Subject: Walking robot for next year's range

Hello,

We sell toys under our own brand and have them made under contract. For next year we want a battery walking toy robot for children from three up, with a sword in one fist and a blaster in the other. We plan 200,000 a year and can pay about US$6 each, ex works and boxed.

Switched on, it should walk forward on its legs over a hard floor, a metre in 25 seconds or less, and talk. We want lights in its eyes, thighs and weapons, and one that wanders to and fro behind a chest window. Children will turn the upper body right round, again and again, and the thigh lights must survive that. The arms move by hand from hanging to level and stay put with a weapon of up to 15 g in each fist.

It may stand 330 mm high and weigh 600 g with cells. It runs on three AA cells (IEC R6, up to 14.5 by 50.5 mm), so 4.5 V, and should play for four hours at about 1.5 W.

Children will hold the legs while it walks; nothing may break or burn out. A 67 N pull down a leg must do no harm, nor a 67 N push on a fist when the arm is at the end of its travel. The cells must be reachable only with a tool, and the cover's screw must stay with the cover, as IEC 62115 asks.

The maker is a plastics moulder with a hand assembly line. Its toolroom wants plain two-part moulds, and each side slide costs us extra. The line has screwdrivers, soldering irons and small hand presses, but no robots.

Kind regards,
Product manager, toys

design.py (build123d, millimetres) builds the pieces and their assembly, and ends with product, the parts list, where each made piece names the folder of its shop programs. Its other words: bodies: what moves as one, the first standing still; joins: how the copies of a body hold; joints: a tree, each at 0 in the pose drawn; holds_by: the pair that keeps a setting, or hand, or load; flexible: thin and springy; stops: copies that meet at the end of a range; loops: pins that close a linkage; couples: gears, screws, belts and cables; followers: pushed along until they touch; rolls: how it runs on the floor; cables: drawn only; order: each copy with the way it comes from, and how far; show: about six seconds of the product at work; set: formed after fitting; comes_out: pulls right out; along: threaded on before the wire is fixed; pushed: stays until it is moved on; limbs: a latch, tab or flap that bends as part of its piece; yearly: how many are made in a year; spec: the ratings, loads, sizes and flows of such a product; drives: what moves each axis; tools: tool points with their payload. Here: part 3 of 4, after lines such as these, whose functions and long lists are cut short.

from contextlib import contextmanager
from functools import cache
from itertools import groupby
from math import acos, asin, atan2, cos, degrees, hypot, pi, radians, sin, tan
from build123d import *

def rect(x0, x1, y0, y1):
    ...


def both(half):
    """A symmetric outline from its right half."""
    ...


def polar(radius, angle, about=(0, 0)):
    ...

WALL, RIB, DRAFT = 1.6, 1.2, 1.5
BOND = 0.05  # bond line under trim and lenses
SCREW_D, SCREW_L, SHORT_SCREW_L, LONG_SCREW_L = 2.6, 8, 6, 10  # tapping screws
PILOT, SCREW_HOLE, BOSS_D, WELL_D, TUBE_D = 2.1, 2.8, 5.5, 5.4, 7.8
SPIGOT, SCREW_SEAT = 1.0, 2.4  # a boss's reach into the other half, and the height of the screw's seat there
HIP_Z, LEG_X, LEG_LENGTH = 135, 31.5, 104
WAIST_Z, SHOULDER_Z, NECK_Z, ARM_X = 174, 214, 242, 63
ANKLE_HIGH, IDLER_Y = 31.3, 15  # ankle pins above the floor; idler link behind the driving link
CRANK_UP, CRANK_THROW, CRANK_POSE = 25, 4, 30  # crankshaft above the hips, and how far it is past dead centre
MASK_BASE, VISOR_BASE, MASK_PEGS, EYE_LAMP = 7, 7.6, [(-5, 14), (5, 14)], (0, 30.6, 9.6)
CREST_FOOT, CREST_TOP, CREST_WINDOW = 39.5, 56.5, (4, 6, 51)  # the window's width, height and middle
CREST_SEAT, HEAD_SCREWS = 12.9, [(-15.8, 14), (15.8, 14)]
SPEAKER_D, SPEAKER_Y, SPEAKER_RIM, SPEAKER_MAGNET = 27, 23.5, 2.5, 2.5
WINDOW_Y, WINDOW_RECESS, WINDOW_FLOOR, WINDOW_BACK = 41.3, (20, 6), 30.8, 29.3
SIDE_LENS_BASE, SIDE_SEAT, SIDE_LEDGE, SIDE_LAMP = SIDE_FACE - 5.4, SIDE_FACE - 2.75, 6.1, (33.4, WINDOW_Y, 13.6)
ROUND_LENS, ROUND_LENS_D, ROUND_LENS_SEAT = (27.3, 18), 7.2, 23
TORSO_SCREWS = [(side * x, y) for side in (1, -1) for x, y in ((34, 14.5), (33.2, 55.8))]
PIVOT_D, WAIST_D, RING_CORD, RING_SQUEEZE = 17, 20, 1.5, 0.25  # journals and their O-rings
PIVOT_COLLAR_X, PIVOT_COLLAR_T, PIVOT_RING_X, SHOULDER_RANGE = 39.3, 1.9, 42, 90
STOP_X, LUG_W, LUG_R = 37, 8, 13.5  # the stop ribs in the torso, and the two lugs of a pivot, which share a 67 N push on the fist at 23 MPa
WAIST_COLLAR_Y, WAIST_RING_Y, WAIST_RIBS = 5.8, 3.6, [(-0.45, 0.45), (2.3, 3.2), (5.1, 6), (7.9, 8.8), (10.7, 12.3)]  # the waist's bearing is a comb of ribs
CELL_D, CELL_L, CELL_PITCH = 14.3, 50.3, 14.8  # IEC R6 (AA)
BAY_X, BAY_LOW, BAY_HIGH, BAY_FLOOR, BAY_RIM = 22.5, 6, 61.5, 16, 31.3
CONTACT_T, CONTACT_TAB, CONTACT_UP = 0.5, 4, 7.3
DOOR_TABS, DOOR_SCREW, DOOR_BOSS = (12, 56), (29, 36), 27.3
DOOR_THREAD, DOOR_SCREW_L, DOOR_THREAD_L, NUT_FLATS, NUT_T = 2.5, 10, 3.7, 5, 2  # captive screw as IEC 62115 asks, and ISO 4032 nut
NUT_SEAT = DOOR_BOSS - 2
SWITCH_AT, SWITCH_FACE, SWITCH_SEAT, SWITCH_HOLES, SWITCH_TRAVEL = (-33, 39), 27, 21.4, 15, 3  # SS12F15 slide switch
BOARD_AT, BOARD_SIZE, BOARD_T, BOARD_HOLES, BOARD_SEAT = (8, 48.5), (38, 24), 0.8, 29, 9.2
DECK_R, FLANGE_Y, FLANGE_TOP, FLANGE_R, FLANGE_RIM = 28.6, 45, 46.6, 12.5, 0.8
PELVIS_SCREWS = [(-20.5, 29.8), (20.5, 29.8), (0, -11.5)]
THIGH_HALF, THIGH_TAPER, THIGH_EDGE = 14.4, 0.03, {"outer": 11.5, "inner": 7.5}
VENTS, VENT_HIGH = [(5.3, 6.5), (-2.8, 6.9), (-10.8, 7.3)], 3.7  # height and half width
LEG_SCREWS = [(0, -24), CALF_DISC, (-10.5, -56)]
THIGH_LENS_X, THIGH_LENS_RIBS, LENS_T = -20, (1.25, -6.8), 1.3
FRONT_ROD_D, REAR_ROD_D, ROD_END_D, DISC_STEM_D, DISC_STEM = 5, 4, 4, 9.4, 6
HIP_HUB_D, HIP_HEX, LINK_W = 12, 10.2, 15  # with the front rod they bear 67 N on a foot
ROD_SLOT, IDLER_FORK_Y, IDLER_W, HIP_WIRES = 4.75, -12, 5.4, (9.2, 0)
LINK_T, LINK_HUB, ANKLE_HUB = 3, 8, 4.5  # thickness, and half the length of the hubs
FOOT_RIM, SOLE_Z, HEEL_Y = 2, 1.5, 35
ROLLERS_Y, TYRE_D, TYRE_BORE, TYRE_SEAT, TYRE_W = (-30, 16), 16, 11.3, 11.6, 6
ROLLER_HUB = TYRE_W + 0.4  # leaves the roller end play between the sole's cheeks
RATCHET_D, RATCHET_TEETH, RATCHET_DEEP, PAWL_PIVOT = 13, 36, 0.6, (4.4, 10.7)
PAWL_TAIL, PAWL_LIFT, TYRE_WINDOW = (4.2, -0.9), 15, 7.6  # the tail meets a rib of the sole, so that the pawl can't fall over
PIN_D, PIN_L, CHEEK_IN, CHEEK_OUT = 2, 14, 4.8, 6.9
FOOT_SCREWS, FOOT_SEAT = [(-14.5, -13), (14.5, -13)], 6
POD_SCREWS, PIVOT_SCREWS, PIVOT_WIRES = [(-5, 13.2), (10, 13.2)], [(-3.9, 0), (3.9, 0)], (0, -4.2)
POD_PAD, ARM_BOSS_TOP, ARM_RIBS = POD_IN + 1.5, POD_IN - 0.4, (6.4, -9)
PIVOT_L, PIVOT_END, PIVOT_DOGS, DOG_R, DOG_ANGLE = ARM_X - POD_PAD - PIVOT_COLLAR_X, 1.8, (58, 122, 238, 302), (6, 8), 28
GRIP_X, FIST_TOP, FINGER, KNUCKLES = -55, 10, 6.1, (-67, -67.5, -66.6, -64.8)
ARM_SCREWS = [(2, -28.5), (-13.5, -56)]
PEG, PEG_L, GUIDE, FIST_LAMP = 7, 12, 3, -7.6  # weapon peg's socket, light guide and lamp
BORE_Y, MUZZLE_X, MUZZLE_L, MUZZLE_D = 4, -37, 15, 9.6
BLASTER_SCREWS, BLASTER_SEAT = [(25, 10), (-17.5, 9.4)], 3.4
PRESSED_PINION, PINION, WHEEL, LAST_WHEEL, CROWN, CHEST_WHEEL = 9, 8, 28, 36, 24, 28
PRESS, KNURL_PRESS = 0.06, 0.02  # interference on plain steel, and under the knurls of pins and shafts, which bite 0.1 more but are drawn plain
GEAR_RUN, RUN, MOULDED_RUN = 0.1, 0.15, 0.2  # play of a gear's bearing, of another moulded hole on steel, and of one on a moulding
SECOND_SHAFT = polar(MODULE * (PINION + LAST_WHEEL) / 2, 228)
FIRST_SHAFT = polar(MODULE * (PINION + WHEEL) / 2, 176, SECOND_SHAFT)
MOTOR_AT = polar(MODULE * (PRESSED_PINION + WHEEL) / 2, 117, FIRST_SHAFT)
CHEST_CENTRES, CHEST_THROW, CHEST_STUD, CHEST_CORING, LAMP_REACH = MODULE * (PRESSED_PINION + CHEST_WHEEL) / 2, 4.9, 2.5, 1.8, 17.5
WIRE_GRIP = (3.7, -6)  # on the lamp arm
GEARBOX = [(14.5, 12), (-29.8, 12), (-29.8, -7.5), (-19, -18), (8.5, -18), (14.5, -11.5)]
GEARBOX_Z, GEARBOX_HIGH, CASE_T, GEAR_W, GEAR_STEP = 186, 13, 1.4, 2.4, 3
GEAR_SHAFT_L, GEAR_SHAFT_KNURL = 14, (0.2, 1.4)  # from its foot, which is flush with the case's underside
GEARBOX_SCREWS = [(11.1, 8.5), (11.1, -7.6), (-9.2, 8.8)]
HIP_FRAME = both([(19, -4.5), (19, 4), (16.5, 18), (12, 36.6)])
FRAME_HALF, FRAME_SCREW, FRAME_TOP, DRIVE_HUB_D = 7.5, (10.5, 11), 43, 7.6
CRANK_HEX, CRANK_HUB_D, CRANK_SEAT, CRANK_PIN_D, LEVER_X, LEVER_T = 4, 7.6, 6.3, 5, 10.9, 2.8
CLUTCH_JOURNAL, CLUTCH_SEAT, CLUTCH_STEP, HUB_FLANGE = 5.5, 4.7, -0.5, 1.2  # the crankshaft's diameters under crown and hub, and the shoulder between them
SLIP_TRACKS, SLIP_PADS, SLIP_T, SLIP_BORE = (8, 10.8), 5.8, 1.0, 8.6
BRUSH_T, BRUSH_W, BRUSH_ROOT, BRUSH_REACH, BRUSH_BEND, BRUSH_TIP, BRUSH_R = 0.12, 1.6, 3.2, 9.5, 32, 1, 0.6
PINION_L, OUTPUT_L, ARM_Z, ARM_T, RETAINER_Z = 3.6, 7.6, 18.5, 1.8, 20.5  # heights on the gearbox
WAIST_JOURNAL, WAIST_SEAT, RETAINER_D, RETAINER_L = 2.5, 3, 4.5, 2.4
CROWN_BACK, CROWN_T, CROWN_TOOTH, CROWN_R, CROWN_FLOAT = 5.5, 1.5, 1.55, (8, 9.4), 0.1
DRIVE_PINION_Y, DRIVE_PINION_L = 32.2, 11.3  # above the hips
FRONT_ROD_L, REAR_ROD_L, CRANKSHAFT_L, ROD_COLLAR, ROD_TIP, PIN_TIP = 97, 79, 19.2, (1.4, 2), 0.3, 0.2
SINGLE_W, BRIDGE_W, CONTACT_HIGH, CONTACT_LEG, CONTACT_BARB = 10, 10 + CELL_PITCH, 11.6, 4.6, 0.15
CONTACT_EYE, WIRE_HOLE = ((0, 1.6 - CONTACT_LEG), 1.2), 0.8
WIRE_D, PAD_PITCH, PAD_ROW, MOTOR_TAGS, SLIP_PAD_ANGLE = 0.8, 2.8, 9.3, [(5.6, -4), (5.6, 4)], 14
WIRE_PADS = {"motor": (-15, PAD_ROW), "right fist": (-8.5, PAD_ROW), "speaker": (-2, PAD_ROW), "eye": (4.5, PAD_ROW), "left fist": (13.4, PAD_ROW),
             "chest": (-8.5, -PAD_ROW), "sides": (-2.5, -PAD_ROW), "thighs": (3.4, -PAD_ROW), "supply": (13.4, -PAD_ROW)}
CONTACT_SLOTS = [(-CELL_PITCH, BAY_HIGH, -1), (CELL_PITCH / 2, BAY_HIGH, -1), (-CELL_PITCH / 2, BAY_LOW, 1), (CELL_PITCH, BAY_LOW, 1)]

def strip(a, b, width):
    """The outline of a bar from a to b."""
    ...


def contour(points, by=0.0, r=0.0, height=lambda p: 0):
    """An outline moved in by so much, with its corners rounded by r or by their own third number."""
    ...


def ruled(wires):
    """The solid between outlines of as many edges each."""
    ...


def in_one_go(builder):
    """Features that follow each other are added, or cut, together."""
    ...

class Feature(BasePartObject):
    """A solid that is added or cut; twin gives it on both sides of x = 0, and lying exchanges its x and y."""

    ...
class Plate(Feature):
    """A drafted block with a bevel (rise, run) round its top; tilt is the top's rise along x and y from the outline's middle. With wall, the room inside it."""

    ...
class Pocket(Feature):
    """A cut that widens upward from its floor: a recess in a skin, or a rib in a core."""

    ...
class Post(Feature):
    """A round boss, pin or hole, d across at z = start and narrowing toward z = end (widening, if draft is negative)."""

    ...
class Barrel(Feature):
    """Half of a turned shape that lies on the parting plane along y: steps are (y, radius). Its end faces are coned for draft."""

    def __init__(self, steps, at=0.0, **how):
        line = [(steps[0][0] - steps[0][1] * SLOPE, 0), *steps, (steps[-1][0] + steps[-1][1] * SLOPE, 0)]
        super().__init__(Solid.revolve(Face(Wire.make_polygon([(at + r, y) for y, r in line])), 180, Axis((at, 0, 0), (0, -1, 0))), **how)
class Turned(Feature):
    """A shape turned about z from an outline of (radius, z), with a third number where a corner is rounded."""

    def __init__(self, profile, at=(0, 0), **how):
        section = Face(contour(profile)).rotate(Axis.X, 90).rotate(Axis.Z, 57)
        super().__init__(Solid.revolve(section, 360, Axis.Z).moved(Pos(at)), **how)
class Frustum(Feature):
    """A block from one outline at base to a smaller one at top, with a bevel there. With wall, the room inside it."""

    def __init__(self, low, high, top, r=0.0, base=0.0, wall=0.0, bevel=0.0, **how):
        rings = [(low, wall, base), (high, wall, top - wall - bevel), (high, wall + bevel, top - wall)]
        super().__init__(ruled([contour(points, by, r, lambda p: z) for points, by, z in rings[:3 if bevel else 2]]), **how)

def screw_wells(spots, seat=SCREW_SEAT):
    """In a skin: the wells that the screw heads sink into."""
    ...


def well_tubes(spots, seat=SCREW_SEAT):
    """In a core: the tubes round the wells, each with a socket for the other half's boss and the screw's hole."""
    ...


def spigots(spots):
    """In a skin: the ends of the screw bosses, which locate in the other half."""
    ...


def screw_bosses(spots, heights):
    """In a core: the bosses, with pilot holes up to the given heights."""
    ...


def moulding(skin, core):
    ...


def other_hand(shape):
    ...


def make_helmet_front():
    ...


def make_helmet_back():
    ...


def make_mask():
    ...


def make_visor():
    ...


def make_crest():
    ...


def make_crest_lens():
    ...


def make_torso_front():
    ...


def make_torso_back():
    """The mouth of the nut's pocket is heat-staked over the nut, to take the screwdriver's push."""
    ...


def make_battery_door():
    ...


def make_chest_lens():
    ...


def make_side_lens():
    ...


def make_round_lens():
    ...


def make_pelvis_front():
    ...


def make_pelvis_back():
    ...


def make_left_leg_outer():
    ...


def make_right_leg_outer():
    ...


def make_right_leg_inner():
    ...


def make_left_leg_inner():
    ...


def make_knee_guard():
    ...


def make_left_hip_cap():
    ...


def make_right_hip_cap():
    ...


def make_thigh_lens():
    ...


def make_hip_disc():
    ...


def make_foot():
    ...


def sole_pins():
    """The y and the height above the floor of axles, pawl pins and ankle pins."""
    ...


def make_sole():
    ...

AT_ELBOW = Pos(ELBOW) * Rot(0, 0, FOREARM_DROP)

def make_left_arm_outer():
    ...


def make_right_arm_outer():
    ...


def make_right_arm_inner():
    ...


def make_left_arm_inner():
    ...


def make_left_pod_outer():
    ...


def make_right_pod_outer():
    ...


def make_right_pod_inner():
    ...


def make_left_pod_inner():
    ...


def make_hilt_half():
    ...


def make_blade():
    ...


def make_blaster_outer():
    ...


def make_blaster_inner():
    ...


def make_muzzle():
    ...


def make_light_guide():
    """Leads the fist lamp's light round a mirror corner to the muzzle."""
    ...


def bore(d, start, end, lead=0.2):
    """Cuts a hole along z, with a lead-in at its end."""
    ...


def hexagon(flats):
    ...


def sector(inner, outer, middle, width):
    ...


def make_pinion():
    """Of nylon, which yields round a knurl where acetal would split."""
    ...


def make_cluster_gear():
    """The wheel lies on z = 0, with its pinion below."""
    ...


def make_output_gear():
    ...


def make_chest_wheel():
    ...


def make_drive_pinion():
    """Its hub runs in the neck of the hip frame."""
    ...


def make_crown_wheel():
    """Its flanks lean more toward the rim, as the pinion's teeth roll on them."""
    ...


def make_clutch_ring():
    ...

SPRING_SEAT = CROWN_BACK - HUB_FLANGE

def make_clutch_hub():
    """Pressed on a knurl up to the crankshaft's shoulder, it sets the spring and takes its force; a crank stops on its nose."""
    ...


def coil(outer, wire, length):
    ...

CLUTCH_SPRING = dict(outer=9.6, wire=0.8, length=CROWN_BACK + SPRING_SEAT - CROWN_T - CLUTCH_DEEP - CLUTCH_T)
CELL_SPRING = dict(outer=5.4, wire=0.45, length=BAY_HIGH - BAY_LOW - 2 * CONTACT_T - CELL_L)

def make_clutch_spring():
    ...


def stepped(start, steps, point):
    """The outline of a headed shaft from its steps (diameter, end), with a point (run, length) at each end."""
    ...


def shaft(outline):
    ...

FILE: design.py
def crankshaft_outline():
    corners = CRANK_HEX / cos(radians(30))
    return stepped(-CRANKSHAFT_L / 2, [(corners, -CRANK_SEAT), (CRANK_HUB_D, -CROWN_BACK), (CLUTCH_JOURNAL, CLUTCH_STEP), (CLUTCH_SEAT, CRANK_SEAT), (corners, CRANKSHAFT_L / 2)], (0.6, 0.6))


def make_crankshaft():
    """Its collar backs the crown wheel and stops a crank; both ends are hexagons."""
    with BuildPart() as piece:
        Turned(crankshaft_outline())
        for way in (1, -1):
            with BuildSketch(Plane.XY.offset(way * CRANK_SEAT)):
                Circle(CRANK_HEX)
                RegularPolygon(CRANK_HEX / 2, 6, major_radius=False, mode=Mode.SUBTRACT)
            extrude(amount=way * CRANKSHAFT_L, mode=Mode.SUBTRACT)
    return piece.part


CRANK_BACK = FRAME_HALF + 0.3
CRANK_SOCKET = CRANKSHAFT_L / 2 + 0.1 - CRANK_BACK


def make_crank():
    """The web lies on z = 0, with its journal below."""
    web, foot, r = LEVER_X - CRANK_BACK - 0.4, CRANK_SEAT - CRANK_BACK, CRANK_PIN_D / 2
    with BuildPart() as crank:
        Post((0, 0), 2 * CRANK_THROW + CRANK_PIN_D + 1.4, 0, web, draft=1)
        Post((0, 0), CRANK_HUB_D, 0, foot, draft=0)
        Turned([(0, 1), (r + 0.4, 1), (r + 0.4, web), (r, web + 0.4), (r, web + 3), (r - 0.3, web + 3.3), (0, web + 3.3)], (0, CRANK_THROW))
        Post((0, CRANK_THROW), 2, web + 3.3, CRANK_SOCKET + 0.1, mode=Mode.SUBTRACT)
        Plate(hexagon(CRANK_HEX - PRESS), CRANK_SOCKET, base=foot, draft=0, mode=Mode.SUBTRACT)
        Frustum(hexagon(CRANK_HEX + 0.5), hexagon(CRANK_HEX - PRESS), foot + 0.3, base=foot, mode=Mode.SUBTRACT)
    return crank.part


@cache
def lever_form():
    """The slotted arm lies on z = 0."""
    hub, key = LEG_X - LINK_HUB - 0.2 - LEVER_X, LEG_X + LINK_HUB - 0.2 - LEVER_X
    top, waist, slot = CRANK_UP + CRANK_THROW + 5.1, LEG_X - LEVER_X, (CRANK_PIN_D + MOULDED_RUN) / 2
    with BuildPart() as skin, in_one_go(skin):
        Plate(both([(LINK_W / 2, -LINK_W / 2, 7.2), (6.6, top, 6)]), LEVER_T, draft=1)
        Post((0, 0), HIP_HUB_D, 0, FRAME_HALF + 0.2 - LEVER_X)
        Post((0, 0), HIP_HUB_D + 0.1, 1, hub)
        Plate(hexagon(HIP_HEX - 0.04), key, (1, 0.6), base=hub, draft=0.6)
        Post((0, 0), FRONT_ROD_D + RUN, waist, key + 1, draft=-0.6, mode=Mode.SUBTRACT)
    with BuildPart() as core, in_one_go(core):
        Post((0, 0), FRONT_ROD_D + RUN, waist, -4, draft=-0.6)
        Plate(rect(-slot, slot, CRANK_UP - CRANK_THROW - slot - 0.3, top - 2.2), LEVER_T + 0.5, r=slot - 0.1, base=-0.5, draft=0)
    return skin.part, core.part


def make_hip_lever():
    return moulding(*lever_form())


def link(top, width, eyes):
    """Both faces of a link's bar, and the hub for its ankle pin."""
    for way in (1, -1):
        bar = [(-2.6, -LEG_LENGTH), (2.6, -LEG_LENGTH), (width / 2, 18 - LEG_LENGTH), (top / 2, 0), (-top / 2, 0), (-width / 2, 18 - LEG_LENGTH)]
        Feature(ruled([contour(bar), contour(bar, 0.05, 0, lambda p: way * LINK_T / 2)]))
        Post((0, -LEG_LENGTH), 6, 0, way * ANKLE_HUB)
        for spot, d, high in eyes:
            Post(spot, d, 0, way * high)
    Post((0, -LEG_LENGTH), PIN_D + RUN, -ANKLE_HUB, ANKLE_HUB, draft=0, mode=Mode.SUBTRACT)

@cache
def driving_link_form():
    with BuildPart() as core:
        Plate(hexagon(HIP_HEX), LINK_HUB, base=-LINK_HUB, draft=0.6)
        Frustum(hexagon(HIP_HEX + 1.2), hexagon(HIP_HEX - 0.2), 0.7 - LINK_HUB, base=-LINK_HUB)
    with BuildPart() as skin, in_one_go(skin):
        link(LINK_W, 10, [((0, 0), LINK_W + 0.4, LINK_HUB), *((spot, d, LINK_T / 2 + 0.2) for spot, d in zip(LEG_SCREWS, (LINK_W, TUBE_D + 4.6)))])
        for spot in LEG_SCREWS[:2]:
            Post(spot, TUBE_D + 0.35, -3, 3, draft=0, mode=Mode.SUBTRACT)
    return skin.part, core.part


def make_driving_link():
    return moulding(*driving_link_form())


def make_idler_link():
    r = (REAR_ROD_D + RUN) / 2
    with BuildPart() as bar, in_one_go(bar):
        link(IDLER_W, IDLER_W, [((0, 0), REAR_ROD_D + 3.4, LINK_HUB)])
        for way in (1, -1):
            Turned([(0, 0), (r, 0), (r + 0.08, way * (LINK_HUB - 0.6)), (r + 0.7, way * LINK_HUB), (0, way * LINK_HUB)], mode=Mode.SUBTRACT)
    return bar.part


def rod_steps(d, end):
    """A rod with a collar in its middle, which the halves of the hip frame close on."""
    return [(d, -ROD_COLLAR[1] / 2), (d + ROD_COLLAR[0], ROD_COLLAR[1] / 2), (d, end)]


DISC_X = LEG_X + THIGH_HALF + 0.3


def front_rod_outline():
    shoulder = DISC_X - DISC_STEM
    return stepped(-FRONT_ROD_L / 2, [(ROD_END_D, -shoulder), *rod_steps(FRONT_ROD_D, shoulder), (ROD_END_D, FRONT_ROD_L / 2)], (ROD_TIP, 2 * ROD_TIP))


def make_front_rod():
    return shaft(front_rod_outline())


def rear_rod_outline():
    """Long points find the idlers' eyes."""
    return stepped(-REAR_ROD_L / 2, rod_steps(REAR_ROD_D, REAR_ROD_L / 2), (1, 2.4))


def make_rear_rod():
    return shaft(rear_rod_outline())


def pin_outline():
    return stepped(-PIN_L / 2, [(PIN_D, PIN_L / 2)], (PIN_TIP, PIN_TIP))


def make_pin():
    return shaft(pin_outline())


def gear_shaft_outline():
    """Only its foot is knurled, inside the case's seat; the gear runs on plain wire."""
    return stepped(0, [(PIN_D, GEAR_SHAFT_L)], (PIN_TIP, PIN_TIP))


def make_gear_shaft():
    return shaft(gear_shaft_outline())


CASE_UP, LID_TOP = GEARBOX_Z - HIP_Z - DRIVE_PINION_Y, GEARBOX_HIGH + CASE_T  # the gearbox above the foot of the waist shaft
OUTPUT_SEAT, PINION_SEAT = CASE_UP + 2 + OUTPUT_L, CASE_UP + LID_TOP + 0.2
WAIST_KNURLS = [(1, DRIVE_PINION_L - 2), (OUTPUT_SEAT - OUTPUT_L + 1, OUTPUT_SEAT - 0.8), (PINION_SEAT + 0.6, PINION_SEAT + PINION_L - 0.3)]


def waist_shaft_outline():
    """Each gear has a knurl and a shoulder of its own, and passes no knurl that is as large as its bore."""
    return stepped(0, [(PIN_D, DRIVE_PINION_L - 1), (WAIST_JOURNAL, OUTPUT_SEAT - OUTPUT_L + 0.3), (WAIST_SEAT, OUTPUT_SEAT), (WAIST_SEAT + 1.4, OUTPUT_SEAT + 0.9), (WAIST_JOURNAL, PINION_SEAT),
                       (PIN_D, CASE_UP + RETAINER_Z + RETAINER_L)], (PIN_TIP, PIN_TIP))


def make_waist_shaft():
    return shaft(waist_shaft_outline())


def make_retainer():
    """Pressed on flush with the waist shaft's end, it holds the lamp arm down."""
    with BuildPart() as retainer:
        Post((0, 0), RETAINER_D, 0, RETAINER_L)
        bore(PIN_D - PRESS, RETAINER_L, 0)
    return retainer.part


@cache
def hip_frame_form():
    """One moulding makes both halves, so it has a rod hole on each side."""
    well, boss, r = [FRAME_SCREW], [(-FRAME_SCREW[0], FRAME_SCREW[1])], DRIVE_HUB_D / 2
    rods, collar = [((-IDLER_Y, 0), REAR_ROD_D), ((0, 0), FRONT_ROD_D), ((IDLER_Y, 0), REAR_ROD_D)], ROD_COLLAR[1] / 2 + 0.05
    with BuildPart() as skin, in_one_go(skin):
        Plate(HIP_FRAME, FRAME_HALF, (0.5, 0.5), 2, draft=1)
        Barrel([(35, r + 1.5), (FRAME_TOP, r + 1.5)])
        spigots(boss)
        screw_wells(well)
    with BuildPart() as core, in_one_go(core):
        Plate(HIP_FRAME, FRAME_HALF, r=2, wall=1.5, draft=1)
        Barrel([(34, r + RUN / 2), (FRAME_TOP - 0.8, r + RUN / 2), (FRAME_TOP + 0.2, r + 0.7)])
        Post((0, CRANK_UP), 2 * CROWN_R[1], CROWN_BACK + CROWN_FLOAT, FRAME_HALF, mode=Mode.SUBTRACT)  # thrust face for the crown wheel, or for the clutch hub
        for spot, d in rods:
            Post(spot, d + 2.6, collar, FRAME_HALF, draft=-1, mode=Mode.SUBTRACT)
        screw_bosses(boss, [6.3])
        well_tubes(well)
        for spot, d in rods:
            room = (d + ROD_COLLAR[0]) / 2 + 0.1
            Turned([(0, 0), (room, 0), (room, collar), (d / 2 + 0.3, collar), (d / 2 + 0.04, collar + 0.3), ((d - PRESS) / 2, FRAME_HALF - 3), ((d - PRESS) / 2, FRAME_HALF), (0, FRAME_HALF)], spot)
        Post((0, CRANK_UP), CRANK_HUB_D + RUN, 2, FRAME_HALF + 1, draft=0)
    return skin.part, core.part


def make_hip_frame():
    return moulding(*hip_frame_form())


@cache
def gear_case_form():
    """Drawn from its rim, with z downward."""
    floor = GEARBOX_HIGH - CASE_T
    with BuildPart() as skin:
        Plate(GEARBOX, GEARBOX_HIGH, r=2, draft=0.6)
        for seat in BRUSH_SEATS:  # a fork keeps each brush on its track
            with Locations(seat):
                for way in (1, -1):
                    Plate(rect(3.1, 5.6, *sorted(way * (BRUSH_W / 2 + y) for y in (0.05, 1.05))), GEARBOX_HIGH + 1.4, (0.3, 0.3), base=GEARBOX_HIGH, draft=0)
        for spot in GEARBOX_SCREWS:
            Post(spot, PILOT + 0.06, GEARBOX_HIGH, floor / 2, draft=0.6, mode=Mode.SUBTRACT)
    with BuildPart() as core, in_one_go(core):
        Plate(GEARBOX, GEARBOX_HIGH, r=2, wall=CASE_T, draft=0.6)
        for spot in GEARBOX_SCREWS:
            Post(spot, BOSS_D, 0, GEARBOX_HIGH, draft=-0.6, mode=Mode.SUBTRACT)
        for spot, d, high in (((0, 0), 5, 0.5), (SECOND_SHAFT, 4, 0.3), (FIRST_SHAFT, 4, 0.3 + GEAR_STEP)):
            Post(spot, d, floor - high, GEARBOX_HIGH, draft=-1, mode=Mode.SUBTRACT)
        for spot in GEARBOX_SCREWS:
            Post(spot, PILOT + 0.1, 0, floor / 2 + 0.01, draft=0.6)
        for spot, d in (((0, 0), WAIST_JOURNAL + GEAR_RUN), (SECOND_SHAFT, PIN_D - KNURL_PRESS), (FIRST_SHAFT, PIN_D - KNURL_PRESS)):
            Post(spot, d, 7, GEARBOX_HIGH + 0.5, draft=0)
    return skin.part, core.part


def make_gear_case():
    return other_hand(moulding(*gear_case_form()))


def motor_outline(grow=0.0):
    """The can of a 130-size motor: 20 across, 15 over the flats."""
    with BuildSketch() as can:
        Circle(10 + grow)
        Rectangle(15 + 2 * grow, 30, mode=Mode.INTERSECT)
    return can.sketch


def make_gear_lid():
    with BuildPart() as lid:
        Plate(GEARBOX, CASE_T, r=2, draft=1)
        extrude(motor_outline(1.3).moved(Pos(*MOTOR_AT, CASE_T)), 8, taper=0.5)
        extrude(motor_outline().moved(Pos(*MOTOR_AT, CASE_T)), 8, taper=-0.5, mode=Mode.SUBTRACT)
        for spot, d in (((0, 0), 5), (SECOND_SHAFT, 4.4), (FIRST_SHAFT, 4.4)):
            Post(spot, d, 0, -2.3, draft=1)
        Frustum(*(strip(polar(1.4, 0, SECOND_SHAFT), polar(3.2 - less, 0, SECOND_SHAFT), 1.6 - less) for less in (0.15, 0)), 0.1, base=-2.3 - GEAR_STEP)  # holds the second gear down
        Post((0, -CHEST_CENTRES), 4.4, 1, CASE_T + 0.5, draft=1)
        Post((0, -CHEST_CENTRES), CHEST_STUD, 1, CASE_T + GEAR_W + 1.2, draft=0)
        for spot, d in (((0, 0), WAIST_JOURNAL + GEAR_RUN), (SECOND_SHAFT, PIN_D + 0.05), (FIRST_SHAFT, PIN_D + 0.05), (MOTOR_AT, 6 - PRESS), *((spot, SCREW_HOLE) for spot in GEARBOX_SCREWS)):
            Post(spot, d, -3, CASE_T, draft=0, mode=Mode.SUBTRACT)
    return lid.part


LAMP_UP = WAIST_Z + WINDOW_Y - GEARBOX_Z - ARM_Z


@cache
def lamp_arm_form():
    slot = PIN_D / 2 + 0.1
    with BuildPart() as skin, in_one_go(skin):
        Plate([(-3, 3, 2.8), (3, 3, 2.8), (4.2, -LAMP_REACH - 2.6), (-4.2, -LAMP_REACH - 2.6)], ARM_T, draft=1)
        Plate(rect(-4.1, 4.1, -LAMP_REACH - 2.5, -LAMP_REACH), LAMP_UP + 4, base=1, draft=0.6)
        Pocket(rect(-slot, slot, -CHEST_CENTRES - CHEST_THROW - slot - 0.2, CHEST_THROW - CHEST_CENTRES + slot + 0.2), -1, 3, 1, draft=0)
        Post((0, 0), PIN_D + RUN, -1, 3, draft=0, mode=Mode.SUBTRACT)
        x, y = WIRE_GRIP  # a slit post takes the pull off the lamp's solder joints
        Plate(rect(x - 2.2, x + 2.2, y - 1, y + 1), LAMP_UP + 1.4, draft=0.6)
        Pocket(rect(x - WIRE_D / 2 + 0.04, x + WIRE_D / 2 - 0.04, y - 2, y + 2), LAMP_UP - 0.9, LAMP_UP + 2, draft=0.6)
    with BuildPart() as slide:
        with BuildSketch(Plane.XZ.offset(LAMP_REACH - 0.5)):
            with Locations((0, LAMP_UP)):
                Circle(2.5 + BOND)
        extrude(amount=4)
    return skin.part, slide.part


def make_lamp_arm():
    return moulding(*lamp_arm_form())


def make_shoulder_pivot():
    """Its collar lies on z = 0 and shuts the O-ring in; two lugs meet the torso's stop ribs, and four dogs turn the pod."""
    r, length, foot = PIVOT_D / 2, PIVOT_L, STOP_X - 0.2 - PIVOT_COLLAR_X
    with BuildPart() as pivot:
        Post((0, 0), 2 * LUG_R, foot, PIVOT_COLLAR_T, draft=0)
        Plate(rect(-LUG_W / 2, LUG_W / 2, -LUG_R - 1, LUG_R + 1), PIVOT_COLLAR_T, base=foot, draft=0, mode=Mode.INTERSECT)
        Turned([(0, foot), (r, foot), (r, 0), (r + 2.3, 0), (r + 2.3, PIVOT_COLLAR_T), (r, PIVOT_COLLAR_T), (r, length - 0.5), (r - 0.4, length), (0, length)])
        Post((0, 0), PIVOT_D - 2 * WALL, foot, length - PIVOT_END, mode=Mode.SUBTRACT)
        for angle in PIVOT_DOGS:
            Plate(sector(*DOG_R, angle, DOG_ANGLE), length + 2.9, (0.3, 0.3), base=length, draft=0)
        for spot, d in (*((spot, SCREW_HOLE) for spot in PIVOT_SCREWS), (PIVOT_WIRES, 3)):
            Post(spot, d, 0, length, draft=0, mode=Mode.SUBTRACT)
    return pivot.part


def ratchet_points():
    pitch = 360 / RATCHET_TEETH
    return [polar(r, pitch * k) for k in range(RATCHET_TEETH) for r in (RATCHET_D / 2 - RATCHET_DEEP, RATCHET_D / 2)]


def make_roller():
    """The ratchet lies below z = 0, the seat of the tyre above."""
    r = TYRE_SEAT / 2
    with BuildPart() as roller:
        with BuildSketch():
            Polygon(ratchet_points(), align=None)
        extrude(amount=-2.6)
        Turned([(0, 0), (r, 0), (r, TYRE_W - 0.2), (r - 0.4, TYRE_W + 0.2), (r - 1.3, TYRE_W + 0.2), (r - 1.4, 0.01), (2.4, 0.01), (2.3, ROLLER_HUB), (0, ROLLER_HUB)])
        bore(PIN_D + RUN, -2.6, ROLLER_HUB)
    return roller.part


def make_tyre():
    r = TYRE_BORE / 2
    with BuildPart() as tyre:
        Turned([(r, 0), (TYRE_D / 2, 0), (TYRE_D / 2, TYRE_W, 0.5), (r, TYRE_W)])
    return tyre.part


def make_pawl():
    """It lies on the ratchet by its own weight, with its tip in the eleventh gap; lifted to its stop, it is still nose-heavy."""
    crest, root = map(Vector, ratchet_points()[21:23])
    tip = root + (crest - root) * 0.12 - Vector(PAWL_PIVOT)
    nose = lambda reach, angle: polar(reach, angle, (tip.X, tip.Y))
    with BuildPart() as pawl:
        with BuildSketch():
            Polygon((tip.X, tip.Y), nose(2.2, 49), polar(2, -70), PAWL_TAIL, (PAWL_TAIL[0], 0.2), polar(2, 70), polar(2, 125), nose(2.6, 104), align=None)
        extrude(amount=2.3)
        Post((0, 0), 4.6, 0, TYRE_W + 3.2)
        bore(PIN_D + RUN, 0, TYRE_W + 3.2)
    return pawl.part


# ---------------------------------------------------------------- Electric pieces
def contact_outline(wide):
    """A plate with a barbed leg that bites into the floor of the battery bay and takes the wire."""
    return both([(CONTACT_TAB / 2, -CONTACT_LEG, 0.8), (CONTACT_TAB / 2, -1.3), (CONTACT_TAB / 2 + CONTACT_BARB, -0.7), (CONTACT_TAB / 2, -0.6), (CONTACT_TAB / 2, 0), (wide / 2, 0, 0.5), (wide / 2, CONTACT_HIGH, 2)])


def contact(wide):
    with BuildPart() as plate:
        extrude(Face(contour(contact_outline(wide))), CONTACT_T, dir=(0, 0, 1))
        with Locations(CONTACT_EYE[0]):
            Hole(CONTACT_EYE[1] / 2)
    return plate.part


def make_single_contact():
    return contact(SINGLE_W)


def make_bridge_contact():
    return contact(BRIDGE_W)


def make_cell_spring():
    return coil(**CELL_SPRING)


BRUSH_DROP = GEARBOX_Z - HIP_Z - FLANGE_TOP - SLIP_T
BRUSH_LEG = (BRUSH_DROP - BRUSH_T - (2 * BRUSH_R + BRUSH_T) * (1 - cos(radians(BRUSH_BEND)))) / sin(radians(BRUSH_BEND))
BRUSH_FLAT = BRUSH_REACH - BRUSH_LEG * cos(radians(BRUSH_BEND)) - (2 * BRUSH_R + BRUSH_T) * sin(radians(BRUSH_BEND))
BRUSH_TAG = -BRUSH_ROOT - 2.6


def brush_outline(end):
    return [(x, y) for y, x in both([(1.3, BRUSH_TAG), (1.3, -BRUSH_ROOT), (2.7, -BRUSH_ROOT), (2.7, 2.4), (BRUSH_W / 2, 2.9), (BRUSH_W / 2, end)])]


def make_brush():
    """It hangs from z = 0; its knee slides on the slip ring."""
    mean = BRUSH_R + BRUSH_T / 2
    with BuildPart() as brush:
        with BuildSketch(Plane.XZ):
            with BuildLine():
                flat = Line((BRUSH_TAG - 1, -BRUSH_T / 2), (BRUSH_FLAT, -BRUSH_T / 2))
                bend = JernArc(flat @ 1, flat % 1, mean, -BRUSH_BEND)
                leg = Line(bend @ 1, bend @ 1 + bend % 1 * BRUSH_LEG)
                knee = JernArc(leg @ 1, leg % 1, mean, 2 * BRUSH_BEND)
                Line(knee @ 1, knee @ 1 + knee % 1 * BRUSH_TIP)
            trace(line_width=BRUSH_T)
        extrude(amount=3, both=True)
        extrude(Face(contour(brush_outline(15))), 6, both=True, mode=Mode.INTERSECT)
        Hole(SCREW_HOLE / 2)
    return brush.part


def make_slip_ring():
    with BuildPart() as board:
        with BuildSketch():
            Circle(FLANGE_R)
            Circle(SLIP_BORE / 2, mode=Mode.SUBTRACT)
        extrude(amount=SLIP_T)
    return board.part


def make_sound_board():
    with BuildPart() as board:
        with BuildSketch():
            Rectangle(*BOARD_SIZE)
            with GridLocations(BOARD_HOLES, 0, 2, 1):
                Circle(SCREW_HOLE / 2, mode=Mode.SUBTRACT)
        extrude(amount=BOARD_T)
    return board.part


# ---------------------------------------------------------------- Bought parts
def recess(d, top):
    with BuildSketch(Plane.XY.offset(top)) as cross:
        Rectangle(d, 0.22 * d)
        Rectangle(0.22 * d, d)
    extrude(cross.sketch, -0.4 * d, mode=Mode.SUBTRACT)


def tapping_screw(d, length):
    with BuildPart() as screw:
        Turned([(0, -length), (0.1 * d, -length), (d / 2, 0.8 * d - length), (d / 2, 0), (0.95 * d, 0), (0.95 * d, 0.48 * d), (0.63 * d, 0.83 * d), (0, 0.83 * d)])
        recess(d, 0.83 * d)
    return screw.part


def make_screw():
    return tapping_screw(SCREW_D, SCREW_L)


def make_short_screw():
    return tapping_screw(SCREW_D, SHORT_SCREW_L)


def make_long_screw():
    return tapping_screw(SCREW_D, LONG_SCREW_L)


def make_door_screw():
    """Its shank is necked above the thread."""
    r, neck, thread = DOOR_THREAD / 2, 0.9, DOOR_THREAD_L - DOOR_SCREW_L
    with BuildPart() as screw:
        Turned([(0, -DOOR_SCREW_L), (neck, -DOOR_SCREW_L), (r, 0.35 - DOOR_SCREW_L), (r, thread), (neck, thread), (neck, 0), (2 * r, 0), (2 * r, 1), (1.45, 2.1), (0, 2.1)])
        recess(DOOR_THREAD, 2.1)
    return screw.part


def make_door_nut():
    with BuildPart() as nut:
        Plate(hexagon(NUT_FLATS), NUT_T, draft=0)
        Hole(DOOR_THREAD / 2)
    return nut.part


def make_switch_screw():
    return tapping_screw(2, 4.5)


def lamp(d, high):
    with BuildPart() as led:
        Turned([(0, 0), (d / 2 + 0.4, 0), (d / 2 + 0.4, 1), (d / 2, 1), (d / 2, high, d / 2 - 0.2), (0, high)])
        with BuildSketch():
            with GridLocations(2.5, 0, 2, 1):
                Rectangle(0.5, 0.5)
        extrude(amount=-4)
    return led.part


def make_lamp():
    return lamp(3, 5.2)


def make_chest_lamp():
    return lamp(5, 8.6)


def make_cell():
    r = CELL_D / 2
    with BuildPart() as cell:
        Turned([(0, 0), (r, 0, 0.5), (r, CELL_L - 1.2, 0.5), (2.55, CELL_L - 1.2), (2.55, CELL_L), (0, CELL_L)])
    return cell.part


def o_ring(d):
    with BuildPart() as ring:
        Torus((d + RING_CORD) / 2, RING_CORD / 2)
    return ring.part


def make_shoulder_ring():
    return o_ring(PIVOT_D)


def make_waist_ring():
    return o_ring(WAIST_D)


def make_motor():
    with BuildPart() as motor:
        extrude(motor_outline(), -25)
        Post((0, 0), 10, -25, -27, draft=0)
        Post((0, 0), 6, 0, 1.6, draft=0)
        with Locations([(*spot, -26.5) for spot in MOTOR_TAGS]):  # terminals
            Box(2, 0.4, 3)
        Post((0, 0), PIN_D + 0.06, -26, 1.6, draft=0, mode=Mode.SUBTRACT)
    return motor.part


def make_motor_shaft():
    with BuildPart() as shaft:
        Turned([(0, -25.9), (PIN_D / 2, -25.9), (PIN_D / 2, 9.3), (PIN_D / 2 - 0.2, 9.5), (0, 9.5)])
    return shaft.part


def make_speaker():
    r = SPEAKER_D / 2
    with BuildPart() as speaker:
        Turned([(0, -SPEAKER_MAGNET), (6.5, -SPEAKER_MAGNET), (6.5, 0), (r - 2, 0), (r, 0.8), (r, SPEAKER_RIM), (r - 1.6, SPEAKER_RIM), (4, 1.2), (0, 1.9)])
        with Locations((-2, -9, -0.3), (2, -9, -0.3)):  # solder tags
            Box(1.6, 2.4, 0.6)
    return speaker.part


def make_switch():
    with BuildPart() as switch:
        with Locations((0, 0, -0.25)):
            Box(5.8, SWITCH_HOLES + 4.5, 0.5)
        with GridLocations(0, SWITCH_HOLES, 1, 2):
            Hole(1.1)
        with Locations((0, 0, -3)):
            Box(5.8, 10.6, 5)
        with Locations([(0, y, -7) for y in (-3, 0, 3)]):  # terminals
            Box(1.4, 0.4, 3)
        Box(3.1, 3 + SWITCH_TRAVEL, 6, mode=Mode.SUBTRACT)
    return switch.part


def make_switch_knob():
    with BuildPart() as knob:
        with Locations((0, 0, 2.55)):
            Box(3, 3, 10.9)
    return knob.part


# ---------------------------------------------------------------- Places
LEFT, RIGHT = 1, -1
SIDES = (LEFT, RIGHT)
FRONT, BEHIND, SIDE = Plane.XZ.location, Plane((0, 0, 0), (-1, 0, 0), (0, 1, 0)).location, Plane.YZ.location
FLIP = Rot(180, 0, 0)
HEAD, TORSO, PELVIS, CASE = Pos(0, 0, NECK_Z), Pos(0, 0, WAIST_Z), Pos(0, 0, HIP_Z), Pos(0, 0, GEARBOX_Z)
CRANK = Pos(0, 0, HIP_Z + CRANK_UP) * Rot(-CRANK_POSE, 0, 0)
outward = lambda side: Rot(0, 90 - 90 * side, 0)
crank_pin = lambda side: Vector(0, -side * CRANK_THROW * sin(radians(CRANK_POSE)), CRANK_UP - side * CRANK_THROW * cos(radians(CRANK_POSE)))
SWING = {side: -degrees(atan2(crank_pin(side).Y, crank_pin(side).Z)) for side in SIDES}
LEG = {side: Pos(side * LEG_X, 0, HIP_Z) * Rot(SWING[side], 0, 0) for side in SIDES}
IDLER = {side: Pos(0, IDLER_Y, 0) * LEG[side] for side in SIDES}
FLOOR = {side: Pos((LEG[side] * Pos(0, 0, -LEG_LENGTH)).position) * Pos(0, 0, -ANKLE_HIGH) for side in SIDES}
ARM = {side: Pos(side * ARM_X, 0, SHOULDER_Z) * SIDE for side in SIDES}
GRIP = {side: ARM[side] * AT_ELBOW * Pos(GRIP_X, FIST_TOP, 0) for side in SIDES}
PIVOT = {side: Pos(side * PIVOT_COLLAR_X, 0, SHOULDER_Z) * SIDE * outward(side) for side in SIDES}
AXLES = [FLOOR[side] * Pos(0, y, TYRE_D / 2) * SIDE for side in SIDES for y in ROLLERS_Y]
THIGH_LENS = {side: LEG[side] * Pos(0, THIGH_LENS_X, 0) * BEHIND for side in SIDES}
SWITCH = TORSO * BEHIND * Pos(*SWITCH_AT, SWITCH_SEAT)
BOARD = TORSO * FRONT * Pos(*BOARD_AT, -BOARD_SEAT)
MOTOR = CASE * Pos(*MOTOR_AT, LID_TOP) * FLIP
CHEST_LAMP = CASE * Pos(0, 1 - LAMP_REACH, ARM_Z + LAMP_UP) * FRONT
EYE = HEAD * FRONT * Pos(EYE_LAMP)
SPEAKER = HEAD * BEHIND * Pos(0, SPEAKER_Y, 0)
THIGH_LAMP = {side: THIGH_LENS[side] * Pos(0, VENTS[1][0], LENS_T + 5.3) * FLIP for side in SIDES}
SIDE_LIGHT = {side: TORSO * FRONT * Pos(side * SIDE_LAMP[0], *SIDE_LAMP[1:]) for side in SIDES}
FIST_LIGHT = {side: GRIP[side] * Pos(0, FIST_LAMP - FIST_TOP, 0) * Rot(-90, 0, 0) * Rot(0, 0, 90) for side in SIDES}
CONTACTS = [TORSO * BEHIND * Pos(x, end + max(way, 0) * CONTACT_T, BAY_FLOOR) * Rot(90, 0, 0) for x, end, way in CONTACT_SLOTS]
CELL_SEATS = [TORSO * BEHIND * Pos(x, end + way * CONTACT_T, BAY_FLOOR + CONTACT_UP) * Rot(-90 * way, 0, 0) for x, end, way in ((-CELL_PITCH, BAY_LOW, 1), (0, BAY_HIGH, -1), (CELL_PITCH, BAY_LOW, 1))]


def bearing(a, b):
    return degrees(atan2(b[1] - a[1], b[0] - a[0]))


def in_mesh(at, count, other, other_count, other_turn):
    """The turn of a gear at which a gap of it faces the other's tooth."""
    return bearing(at, other) + 180 / count + (bearing(other, at) - other_turn) * other_count / count


SECOND_TURN = in_mesh(SECOND_SHAFT, PINION, (0, 0), LAST_WHEEL, 0)
FIRST_TURN = in_mesh(FIRST_SHAFT, PINION, SECOND_SHAFT, WHEEL, SECOND_TURN)
MOTOR_TURN = in_mesh(MOTOR_AT, PRESSED_PINION, FIRST_SHAFT, WHEEL, FIRST_TURN)
CHEST_TURN = in_mesh((0, 0), PRESSED_PINION, (0, -CHEST_CENTRES), CHEST_WHEEL, -90)


def brush_seat(root, track):
    """Under a screw boss of the gear case, turned so that its knee lies on its track."""
    far = hypot(*root)
    round_by = degrees(acos((far**2 + track**2 - BRUSH_REACH**2) / (2 * far * track)))
    return Pos(root) * Rot(0, 0, bearing(root, polar(track, bearing((0, 0), root) + round_by * (1 if root[1] > 0 else -1))))


BRUSH_SEATS = [brush_seat(root, track) for root, track in zip(GEARBOX_SCREWS, SLIP_TRACKS[::-1])]
BRUSHES = [CASE * seat for seat in BRUSH_SEATS]
from_behind = lambda place, spots: [place * BEHIND * Pos(*spot, SCREW_SEAT) for spot in spots]
from_inside = lambda place, side, spots, seat=SCREW_SEAT: [place * Pos(*spot, -side * seat) * outward(-side) for spot in spots]
SCREWS = {
    "head": from_behind(HEAD, HEAD_SCREWS), "torso": from_behind(TORSO, TORSO_SCREWS), "pelvis": from_behind(PELVIS, PELVIS_SCREWS),
    "gearbox": [CASE * Pos(*spot, LID_TOP) for spot in GEARBOX_SCREWS],
    "blaster": from_inside(GRIP[LEFT], LEFT, BLASTER_SCREWS, BLASTER_SEAT),
    **{("frame", side): [PELVIS * SIDE * outward(side) * Pos(*FRAME_SCREW, SCREW_SEAT)] for side in SIDES},
    **{("leg", side): from_inside(LEG[side] * SIDE, side, LEG_SCREWS) for side in SIDES},
    **{("foot", side): [FLOOR[side] * Pos(*spot, SOLE_Z + FOOT_SEAT) * FLIP for spot in FOOT_SCREWS] for side in SIDES},
    **{("arm", side): from_inside(ARM[side], side, ARM_SCREWS) for side in SIDES},
    **{("pod", side): from_inside(ARM[side], side, POD_SCREWS) for side in SIDES}}
LONG_SCREWS = {side: from_inside(ARM[side], side, PIVOT_SCREWS, POD_PAD + PIVOT_END) for side in SIDES}
SHORT_SCREWS = {
    "board": [BOARD * Pos(side * BOARD_HOLES / 2, 0, BOARD_T) for side in SIDES],
    "brushes": [place * Pos(0, 0, -BRUSH_T) * FLIP for place in BRUSHES]}
PINS = {side: [FLOOR[side] * Pos(0, y, z) * SIDE for y, z in sole_pins()] for side in SIDES}

if __name__ == "__main__":
    screw, short_screw, switch_screw, pin, led, cell, cell_spring = make_screw(), make_short_screw(), make_switch_screw(), make_pin(), make_lamp(), make_cell(), make_cell_spring()
    side_lens, round_lens, knee_guard, thigh_lens, hip_disc, foot, sole = make_side_lens(), make_round_lens(), make_knee_guard(), make_thigh_lens(), make_hip_disc(), make_foot(), make_sole()
    pinion, cluster_gear, crank, hip_frame, hip_lever, driving_link, idler_link = make_pinion(), make_cluster_gear(), make_crank(), make_hip_frame(), make_hip_lever(), make_driving_link(), make_idler_link()
    roller, tyre, pawl, pivot, shoulder_ring, hilt_half = make_roller(), make_tyre(), make_pawl(), make_shoulder_pivot(), make_shoulder_ring(), make_hilt_half()
    single_contact, bridge_contact, brush, long_screw, gear_shaft = make_single_contact(), make_bridge_contact(), make_brush(), make_long_screw(), make_gear_shaft()
    assembly = Compound(children=[
        PELVIS * FRONT * make_pelvis_front(),  # Pelvis front-1
        PELVIS * BEHIND * make_pelvis_back(),  # Pelvis back-1
        *[PELVIS * SIDE * outward(side) * hip_frame for side in SIDES],  # Hip frame
        PELVIS * SIDE * make_front_rod(),  # Front rod-1
        PELVIS * Pos(0, IDLER_Y, 0) * SIDE * make_rear_rod(),  # Rear rod-1
        *[PELVIS * SIDE * outward(side) * Pos(0, 0, DISC_X) * hip_disc for side in SIDES],  # Hip disc
        PELVIS * Pos(0, 0, FLANGE_TOP) * make_slip_ring(),  # Slip ring-1
        TORSO * Pos(0, 0, WAIST_RING_Y) * make_waist_ring(),  # Waist ring-1
        CRANK * SIDE * make_crankshaft(),  # Crankshaft-1
        *[CRANK * Rot(90 + 90 * side, 0, 0) * SIDE * outward(side) * Pos(0, 0, CRANK_BACK) * crank for side in SIDES],  # Crank
        CRANK * SIDE * Pos(0, 0, -CROWN_BACK) * make_crown_wheel(),  # Crown wheel-1
        CRANK * SIDE * Pos(0, 0, SPRING_SEAT - CLUTCH_SPRING["length"]) * FLIP * make_clutch_ring(),  # Clutch ring-1
        CRANK * SIDE * Pos(0, 0, SPRING_SEAT - CLUTCH_SPRING["length"]) * make_clutch_spring(),  # Clutch spring-1
        CRANK * SIDE * Pos(0, 0, SPRING_SEAT) * make_clutch_hub(),  # Clutch hub-1
        TORSO * FRONT * make_torso_front(),  # Torso front-1
        TORSO * BEHIND * make_torso_back(),  # Torso back-1
        TORSO * BEHIND * Pos(0, 0, BAY_RIM) * make_battery_door(),  # Battery door-1

        TORSO * BEHIND * Pos(*DOOR_SCREW, BAY_RIM + WALL) * make_door_screw(),  # Door screw-1
        TORSO * BEHIND * Pos(*DOOR_SCREW, NUT_SEAT - NUT_T) * make_door_nut(),  # Door nut-1
        TORSO * FRONT * Pos(0, WINDOW_Y, WINDOW_BACK - LENS_T) * make_chest_lens(),  # Chest lens-1
        *[TORSO * FRONT * Pos(0, (1 - side) * WINDOW_Y, 0) * Rot(0, 0, 90 - 90 * side) * side_lens for side in SIDES],  # Side lens
        *[TORSO * FRONT * Pos(side * ROUND_LENS[0], ROUND_LENS[1], ROUND_LENS_SEAT) * round_lens for side in SIDES],  # Round lens
        *[place * single_contact for place in CONTACTS[::3]],  # Single contact
        *[place * bridge_contact for place in CONTACTS[1:3]],  # Bridge contact
        *[place * cell_spring for place in CELL_SEATS],  # Cell spring
        *[place * Pos(0, 0, CELL_SPRING["length"]) * cell for place in CELL_SEATS],  # Cell
        SWITCH * make_switch(),  # Switch-1
        SWITCH * Pos(0, SWITCH_TRAVEL / 2, 0) * make_switch_knob(),  # Switch knob-1
        *[SWITCH * Pos(0, side * SWITCH_HOLES / 2, -0.5) * FLIP * switch_screw for side in SIDES],  # Switch screw
        BOARD * make_sound_board(),  # Sound board-1
        CASE * Pos(0, 0, GEARBOX_HIGH) * make_gear_case(),  # Gear case-1
        CASE * Pos(0, 0, GEARBOX_HIGH) * make_gear_lid(),  # Gear lid-1
        *[CASE * Pos(*spot, 0) * gear_shaft for spot in (FIRST_SHAFT, SECOND_SHAFT)],  # Gear shaft
        MOTOR * make_motor(),  # Motor-1
        MOTOR * make_motor_shaft(),  # Motor shaft-1
        CASE * Pos(*MOTOR_AT, 2 + 2 * GEAR_STEP - 0.4) * Rot(0, 0, MOTOR_TURN) * pinion,  # Pinion-1
        CASE * Pos(0, 0, LID_TOP + 0.2) * Rot(0, 0, CHEST_TURN) * pinion,  # Pinion-2
        CASE * Pos(*FIRST_SHAFT, 2 + 2 * GEAR_STEP) * Rot(0, 0, FIRST_TURN) * cluster_gear,  # Cluster gear-1
        CASE * Pos(*SECOND_SHAFT, 2 + GEAR_STEP) * Rot(0, 0, SECOND_TURN) * cluster_gear,  # Cluster gear-2
        CASE * Pos(0, 0, 2) * make_output_gear(),  # Output gear-1
        PELVIS * Pos(0, 0, DRIVE_PINION_Y) * make_waist_shaft(),  # Waist shaft-1
        PELVIS * Pos(0, 0, DRIVE_PINION_Y + 3) * make_drive_pinion(),  # Drive pinion-1
        CASE * Pos(0, -CHEST_CENTRES, LID_TOP + 0.55) * Rot(0, 0, -90) * make_chest_wheel(),  # Chest wheel-1
        CASE * Pos(0, 0, ARM_Z) * make_lamp_arm(),  # Lamp arm-1
        CASE * Pos(0, 0, RETAINER_Z) * make_retainer(),  # Retainer-1
        CHEST_LAMP * make_chest_lamp(),  # Chest lamp-1
        *[place * brush for place in BRUSHES],  # Brush
        HEAD * FRONT * make_helmet_front(),  # Helmet front-1
        HEAD * BEHIND * make_helmet_back(),  # Helmet back-1
        HEAD * FRONT * make_mask(),  # Mask-1
        HEAD * FRONT * make_visor(),  # Visor-1
        HEAD * make_crest(),  # Crest-1
        HEAD * Pos(0, -CREST_SEAT - BOND, CREST_WINDOW[2]) * FRONT * make_crest_lens(),  # Crest lens-1
        SPEAKER * make_speaker(),  # Speaker-1
        EYE * led,  # Eye lamp-1
        *[place * led for place in THIGH_LAMP.values()],  # Thigh lamp
        *[place * led for place in FIST_LIGHT.values()],  # Fist lamp
        *[place * led for place in SIDE_LIGHT.values()],  # Side lamp
        *[LEG[side] * SIDE * outward(side) * Pos(0, 0, LEVER_X - LEG_X) * hip_lever for side in SIDES],  # Hip lever
        *[LEG[side] * SIDE * outward(side) * driving_link for side in SIDES],  # Driving link
        *[IDLER[side] * SIDE * idler_link for side in SIDES],  # Idler link
        LEG[LEFT] * SIDE * make_left_leg_outer(),  # Left leg outer-1
        LEG[LEFT] * SIDE * make_left_leg_inner(),  # Left leg inner-1
        LEG[RIGHT] * SIDE * make_right_leg_outer(),  # Right leg outer-1
        LEG[RIGHT] * SIDE * make_right_leg_inner(),  # Right leg inner-1
        LEG[LEFT] * make_left_hip_cap(),  # Left hip cap-1
        LEG[RIGHT] * make_right_hip_cap(),  # Right hip cap-1
        *[LEG[side] * FRONT * knee_guard for side in SIDES],  # Knee guard
        *[place * thigh_lens for place in THIGH_LENS.values()],  # Thigh lens
        *[FLOOR[side] * Pos(0, 0, FOOT_RIM) * foot for side in SIDES],  # Foot
        *[FLOOR[side] * Pos(0, 0, SOLE_Z) * sole for side in SIDES],  # Sole
        *[axle * Pos(0, 0, -2) * roller for axle in AXLES],  # Roller
        *[axle * Pos(0, 0, -2) * tyre for axle in AXLES],  # Tyre
        *[axle * Pos(*PAWL_PIVOT, -4.6) * pawl for axle in AXLES],  # Pawl
        ARM[LEFT] * make_left_arm_outer(),  # Left arm outer-1
        ARM[LEFT] * make_left_arm_inner(),  # Left arm inner-1
        ARM[RIGHT] * make_right_arm_outer(),  # Right arm outer-1
        ARM[RIGHT] * make_right_arm_inner(),  # Right arm inner-1
        ARM[LEFT] * make_left_pod_outer(),  # Left pod outer-1
        ARM[LEFT] * make_left_pod_inner(),  # Left pod inner-1
        ARM[RIGHT] * make_right_pod_outer(),  # Right pod outer-1
        ARM[RIGHT] * make_right_pod_inner(),  # Right pod inner-1
        *[place * pivot for place in PIVOT.values()],  # Shoulder pivot
        *[Pos(side * PIVOT_RING_X, 0, SHOULDER_Z) * SIDE * shoulder_ring for side in SIDES],  # Shoulder ring
        *[GRIP[RIGHT] * outward(side) * hilt_half for side in SIDES],  # Hilt half
        GRIP[RIGHT] * Rot(0, 90, 0) * make_blade(),  # Blade-1
        GRIP[LEFT] * make_blaster_outer(),  # Blaster outer-1
        GRIP[LEFT] * make_blaster_inner(),  # Blaster inner-1
        GRIP[LEFT] * Pos(MUZZLE_X + 1.4, BORE_Y, 0) * Rot(0, -90, 0) * make_muzzle(),  # Muzzle-1
        GRIP[LEFT] * Pos(0, 0, -GUIDE / 2) * make_light_guide(),  # Light guide-1
        *[place * pin for places in PINS.values() for place in places],  # Pin
        *[place * screw for places in SCREWS.values() for place in places],  # Screw
        *[place * short_screw for places in SHORT_SCREWS.values() for place in places],  # Short screw
        *[place * long_screw for places in LONG_SCREWS.values() for place in places],  # Long screw
    ])


# ---------------------------------------------------------------- Product
HAND = {LEFT: "left", RIGHT: "right"}
NUMBER = {LEFT: 1, RIGHT: 2}
BLUE, BROWN, WHITE, BLACK, SATIN, TINT, RED = "#1712b4 plastic", "#a5340e plastic", "white plastic", "black plastic", "#c4c6c9 paint", "#4a1620 plastic", "#cc5a50 plastic"
X, Y, Z = Vector(1, 0, 0), Vector(0, 1, 0), Vector(0, 0, 1)
spot_of = lambda place, *point: (place * Pos(*point)).position
way_of = lambda place, *way: spot_of(place, *way) - place.position


def named(piece, table, key):
    """The names of the copies that one entry of a table of places gives."""
    first = sum(len(table[earlier]) for earlier in list(table)[:list(table).index(key)])
    return [f"{piece}-{first + k + 1}" for k in range(len(table[key]))]


screws = lambda *key: named("Screw", SCREWS, key if len(key) > 1 else key[0])
short_screws = lambda key: named("Short screw", SHORT_SCREWS, key)
long_screws = lambda key: named("Long screw", LONG_SCREWS, key)
pins = lambda key: named("Pin", PINS, key)
GEAR_SHAFTS = ["Gear shaft-1", "Gear shaft-2"]
halves = lambda side, limb: [f"{HAND[side].title()} {limb} {half}-1" for half in ("inner", "outer")]
ROLLERS = [(side, f"{HAND[side]} {end}", 2 * NUMBER[side] - 1 + k, k) for side in SIDES for k, end in enumerate(("front", "rear"))]


def made(material, finish, *names):
    return {name: {"folder": name.lower().replace(" ", "_"), "material": material, "finish": finish} for name in names}


def lead(colour, *stops):
    """One wire through stops of (body, point)."""
    points = [Vector(point) for _, point in stops]
    ways = [((points[min(k + 1, len(points) - 1)] - p).normalized() if k + 1 < len(points) else Vector()) + ((p - points[k - 1]).normalized() if k else Vector()) for k, p in enumerate(points)]
    return {"d": WIRE_D, "finish": f"{colour} plastic", "through": [[body, point, way.normalized()] for (body, _), point, way in zip(stops, points, ways)]}


def pair(colour, starts, stops, ends, apart):
    """Two wires side by side, from two terminals to two terminals."""
    return [lead(shade, start, *((body, Vector(point) + apart * way * 0.45) for body, point in stops), end) for shade, way, start, end in zip((colour, "black"), (-1, 1), starts, ends)]


on = lambda body, *points: [(body, point) for point in points]
pads = lambda name: on("torso", *(spot_of(BOARD, WIRE_PADS[name][0] + way * PAD_PITCH / 2, WIRE_PADS[name][1], BOARD_T) for way in (-1, 1)))
legs_of = lambda body, place: on(body, *(spot_of(place, x, 0, -3.9) for x in (-1.25, 1.25)))


def arm_wires(side, *across):
    arm, fore = f"{HAND[side]} arm", ARM[side] * AT_ELBOW
    inside = [spot_of(ARM[side], *point) for point in ((*PIVOT_WIRES, -side * 21), (*PIVOT_WIRES, -side * 9), (-3, -10, -side * 2), (-5.2, -22, 0), (-5.2, -33, 0))]
    inside += [spot_of(fore, x, y, 0) for x, y in ((-14, 4.5), (-28, 4.3), (-38, -2), (-47, -10))]
    return pair("blue", pads(f"{HAND[side]} fist"), on("torso", *across) + on(arm, *inside), legs_of(arm, FIST_LIGHT[side]), Y)


def thigh_wires(side):
    leg = f"{HAND[side]} leg"
    starts = on("pelvis", *((*polar(SLIP_PADS, 90 - 90 * side + side * way * SLIP_PAD_ANGLE), HIP_Z + FLANGE_TOP) for way in (-1, 1)))
    down = [(side * x, y, HIP_Z + z) for x, y, z in ((6.7, 0, 42.5), (7.7, 1, 38), (10.5, 5, 36.2), (11.3, 14, 32), (11, 13, 15), (10.6, 10.2, 4), (15, *HIP_WIRES))]
    inside = [spot_of(LEG[side], side * x, y, z) for x, y, z in ((-12.5, *HIP_WIRES), (-7.5, 9.2, 1.5), (-5.8, 5, 8.6), (-4.5, -4.5, 8.8), (-3, -9, 3))]
    return pair("white", starts, on("pelvis", *down) + on(leg, *inside), legs_of(leg, THIGH_LAMP[side]), Y)


def side_wires(side):
    """Over the sweep of the chest lamp."""
    over = [(side * x, y, z) for x, y, z in ((12, -13, 227), (28, -12, 224), (32, -6.5, 219))]
    return pair("violet", pads("sides"), on("torso", (5.5, 4, 214.5), (6, 1, 224), *over), legs_of("torso", SIDE_LIGHT[side]), X)


put = lambda names, way=None, travel=30: {"put": names if isinstance(names, list) else [names], **({"from": way, "travel": travel} if way else {})}
group = lambda name, *steps: {"group": name, "steps": list(steps)}


def leg_steps(side):
    n, hand, out, up = NUMBER[side], HAND[side], X * side, way_of(LEG[side], 0, 0, 1)
    (inner, outer), wheels = halves(side, "leg"), [number for s, _, number, _ in ROLLERS if s == side]
    return [
        *(group(f"wheel {k}", put(f"Roller-{k}"), put(f"Tyre-{k}", X, 10)) for k in wheels),
        group(f"{hand} thigh light", put(f"Thigh lens-{n}"), put(f"Thigh lamp-{n}", way_of(THIGH_LENS[side], 0, 0, 1), 10)),
        group(f"{hand} leg", put(f"Sole-{n}"), *(put(f"@wheel {k}", Z, 40) for k in wheels), put(pins(side)[:2], X, 40), put([f"Pawl-{k}" for k in wheels], Z), put(pins(side)[2:4], X, 40),
              put([f"Driving link-{n}", f"Idler link-{n}"], Z, 15), put(pins(side)[4:], X), {"put": [f"Foot-{n}"], "path": [Z * 20, up * 125]}, put(screws("foot", side), -Z, 20),
              put(inner, -out, 50), put(f"@{hand} thigh light", out), put(outer, out, 50), put(screws("leg", side), -out, 35),
              put(f"Knee guard-{n}", way_of(LEG[side], 0, -1, 0)), put(f"{hand.title()} hip cap-1", up, 20))]


def arm_steps(side):
    n, hand, out = NUMBER[side], HAND[side], X * side
    return [
        group(f"{hand} pivot", put(f"Shoulder pivot-{n}"), put(f"Shoulder ring-{n}", out, 10)),
        group(f"{hand} arm", put(halves(side, "arm")[0]), put(f"Fist lamp-{n}", out, 10), put(halves(side, "arm")[1], out), put(screws("arm", side), -out),
              put(halves(side, "pod")[0], -out), put(halves(side, "pod")[1], out), put(screws("pod", side), -out), put(f"@{hand} pivot", -out, 15), put(long_screws(side), -out, 20))]
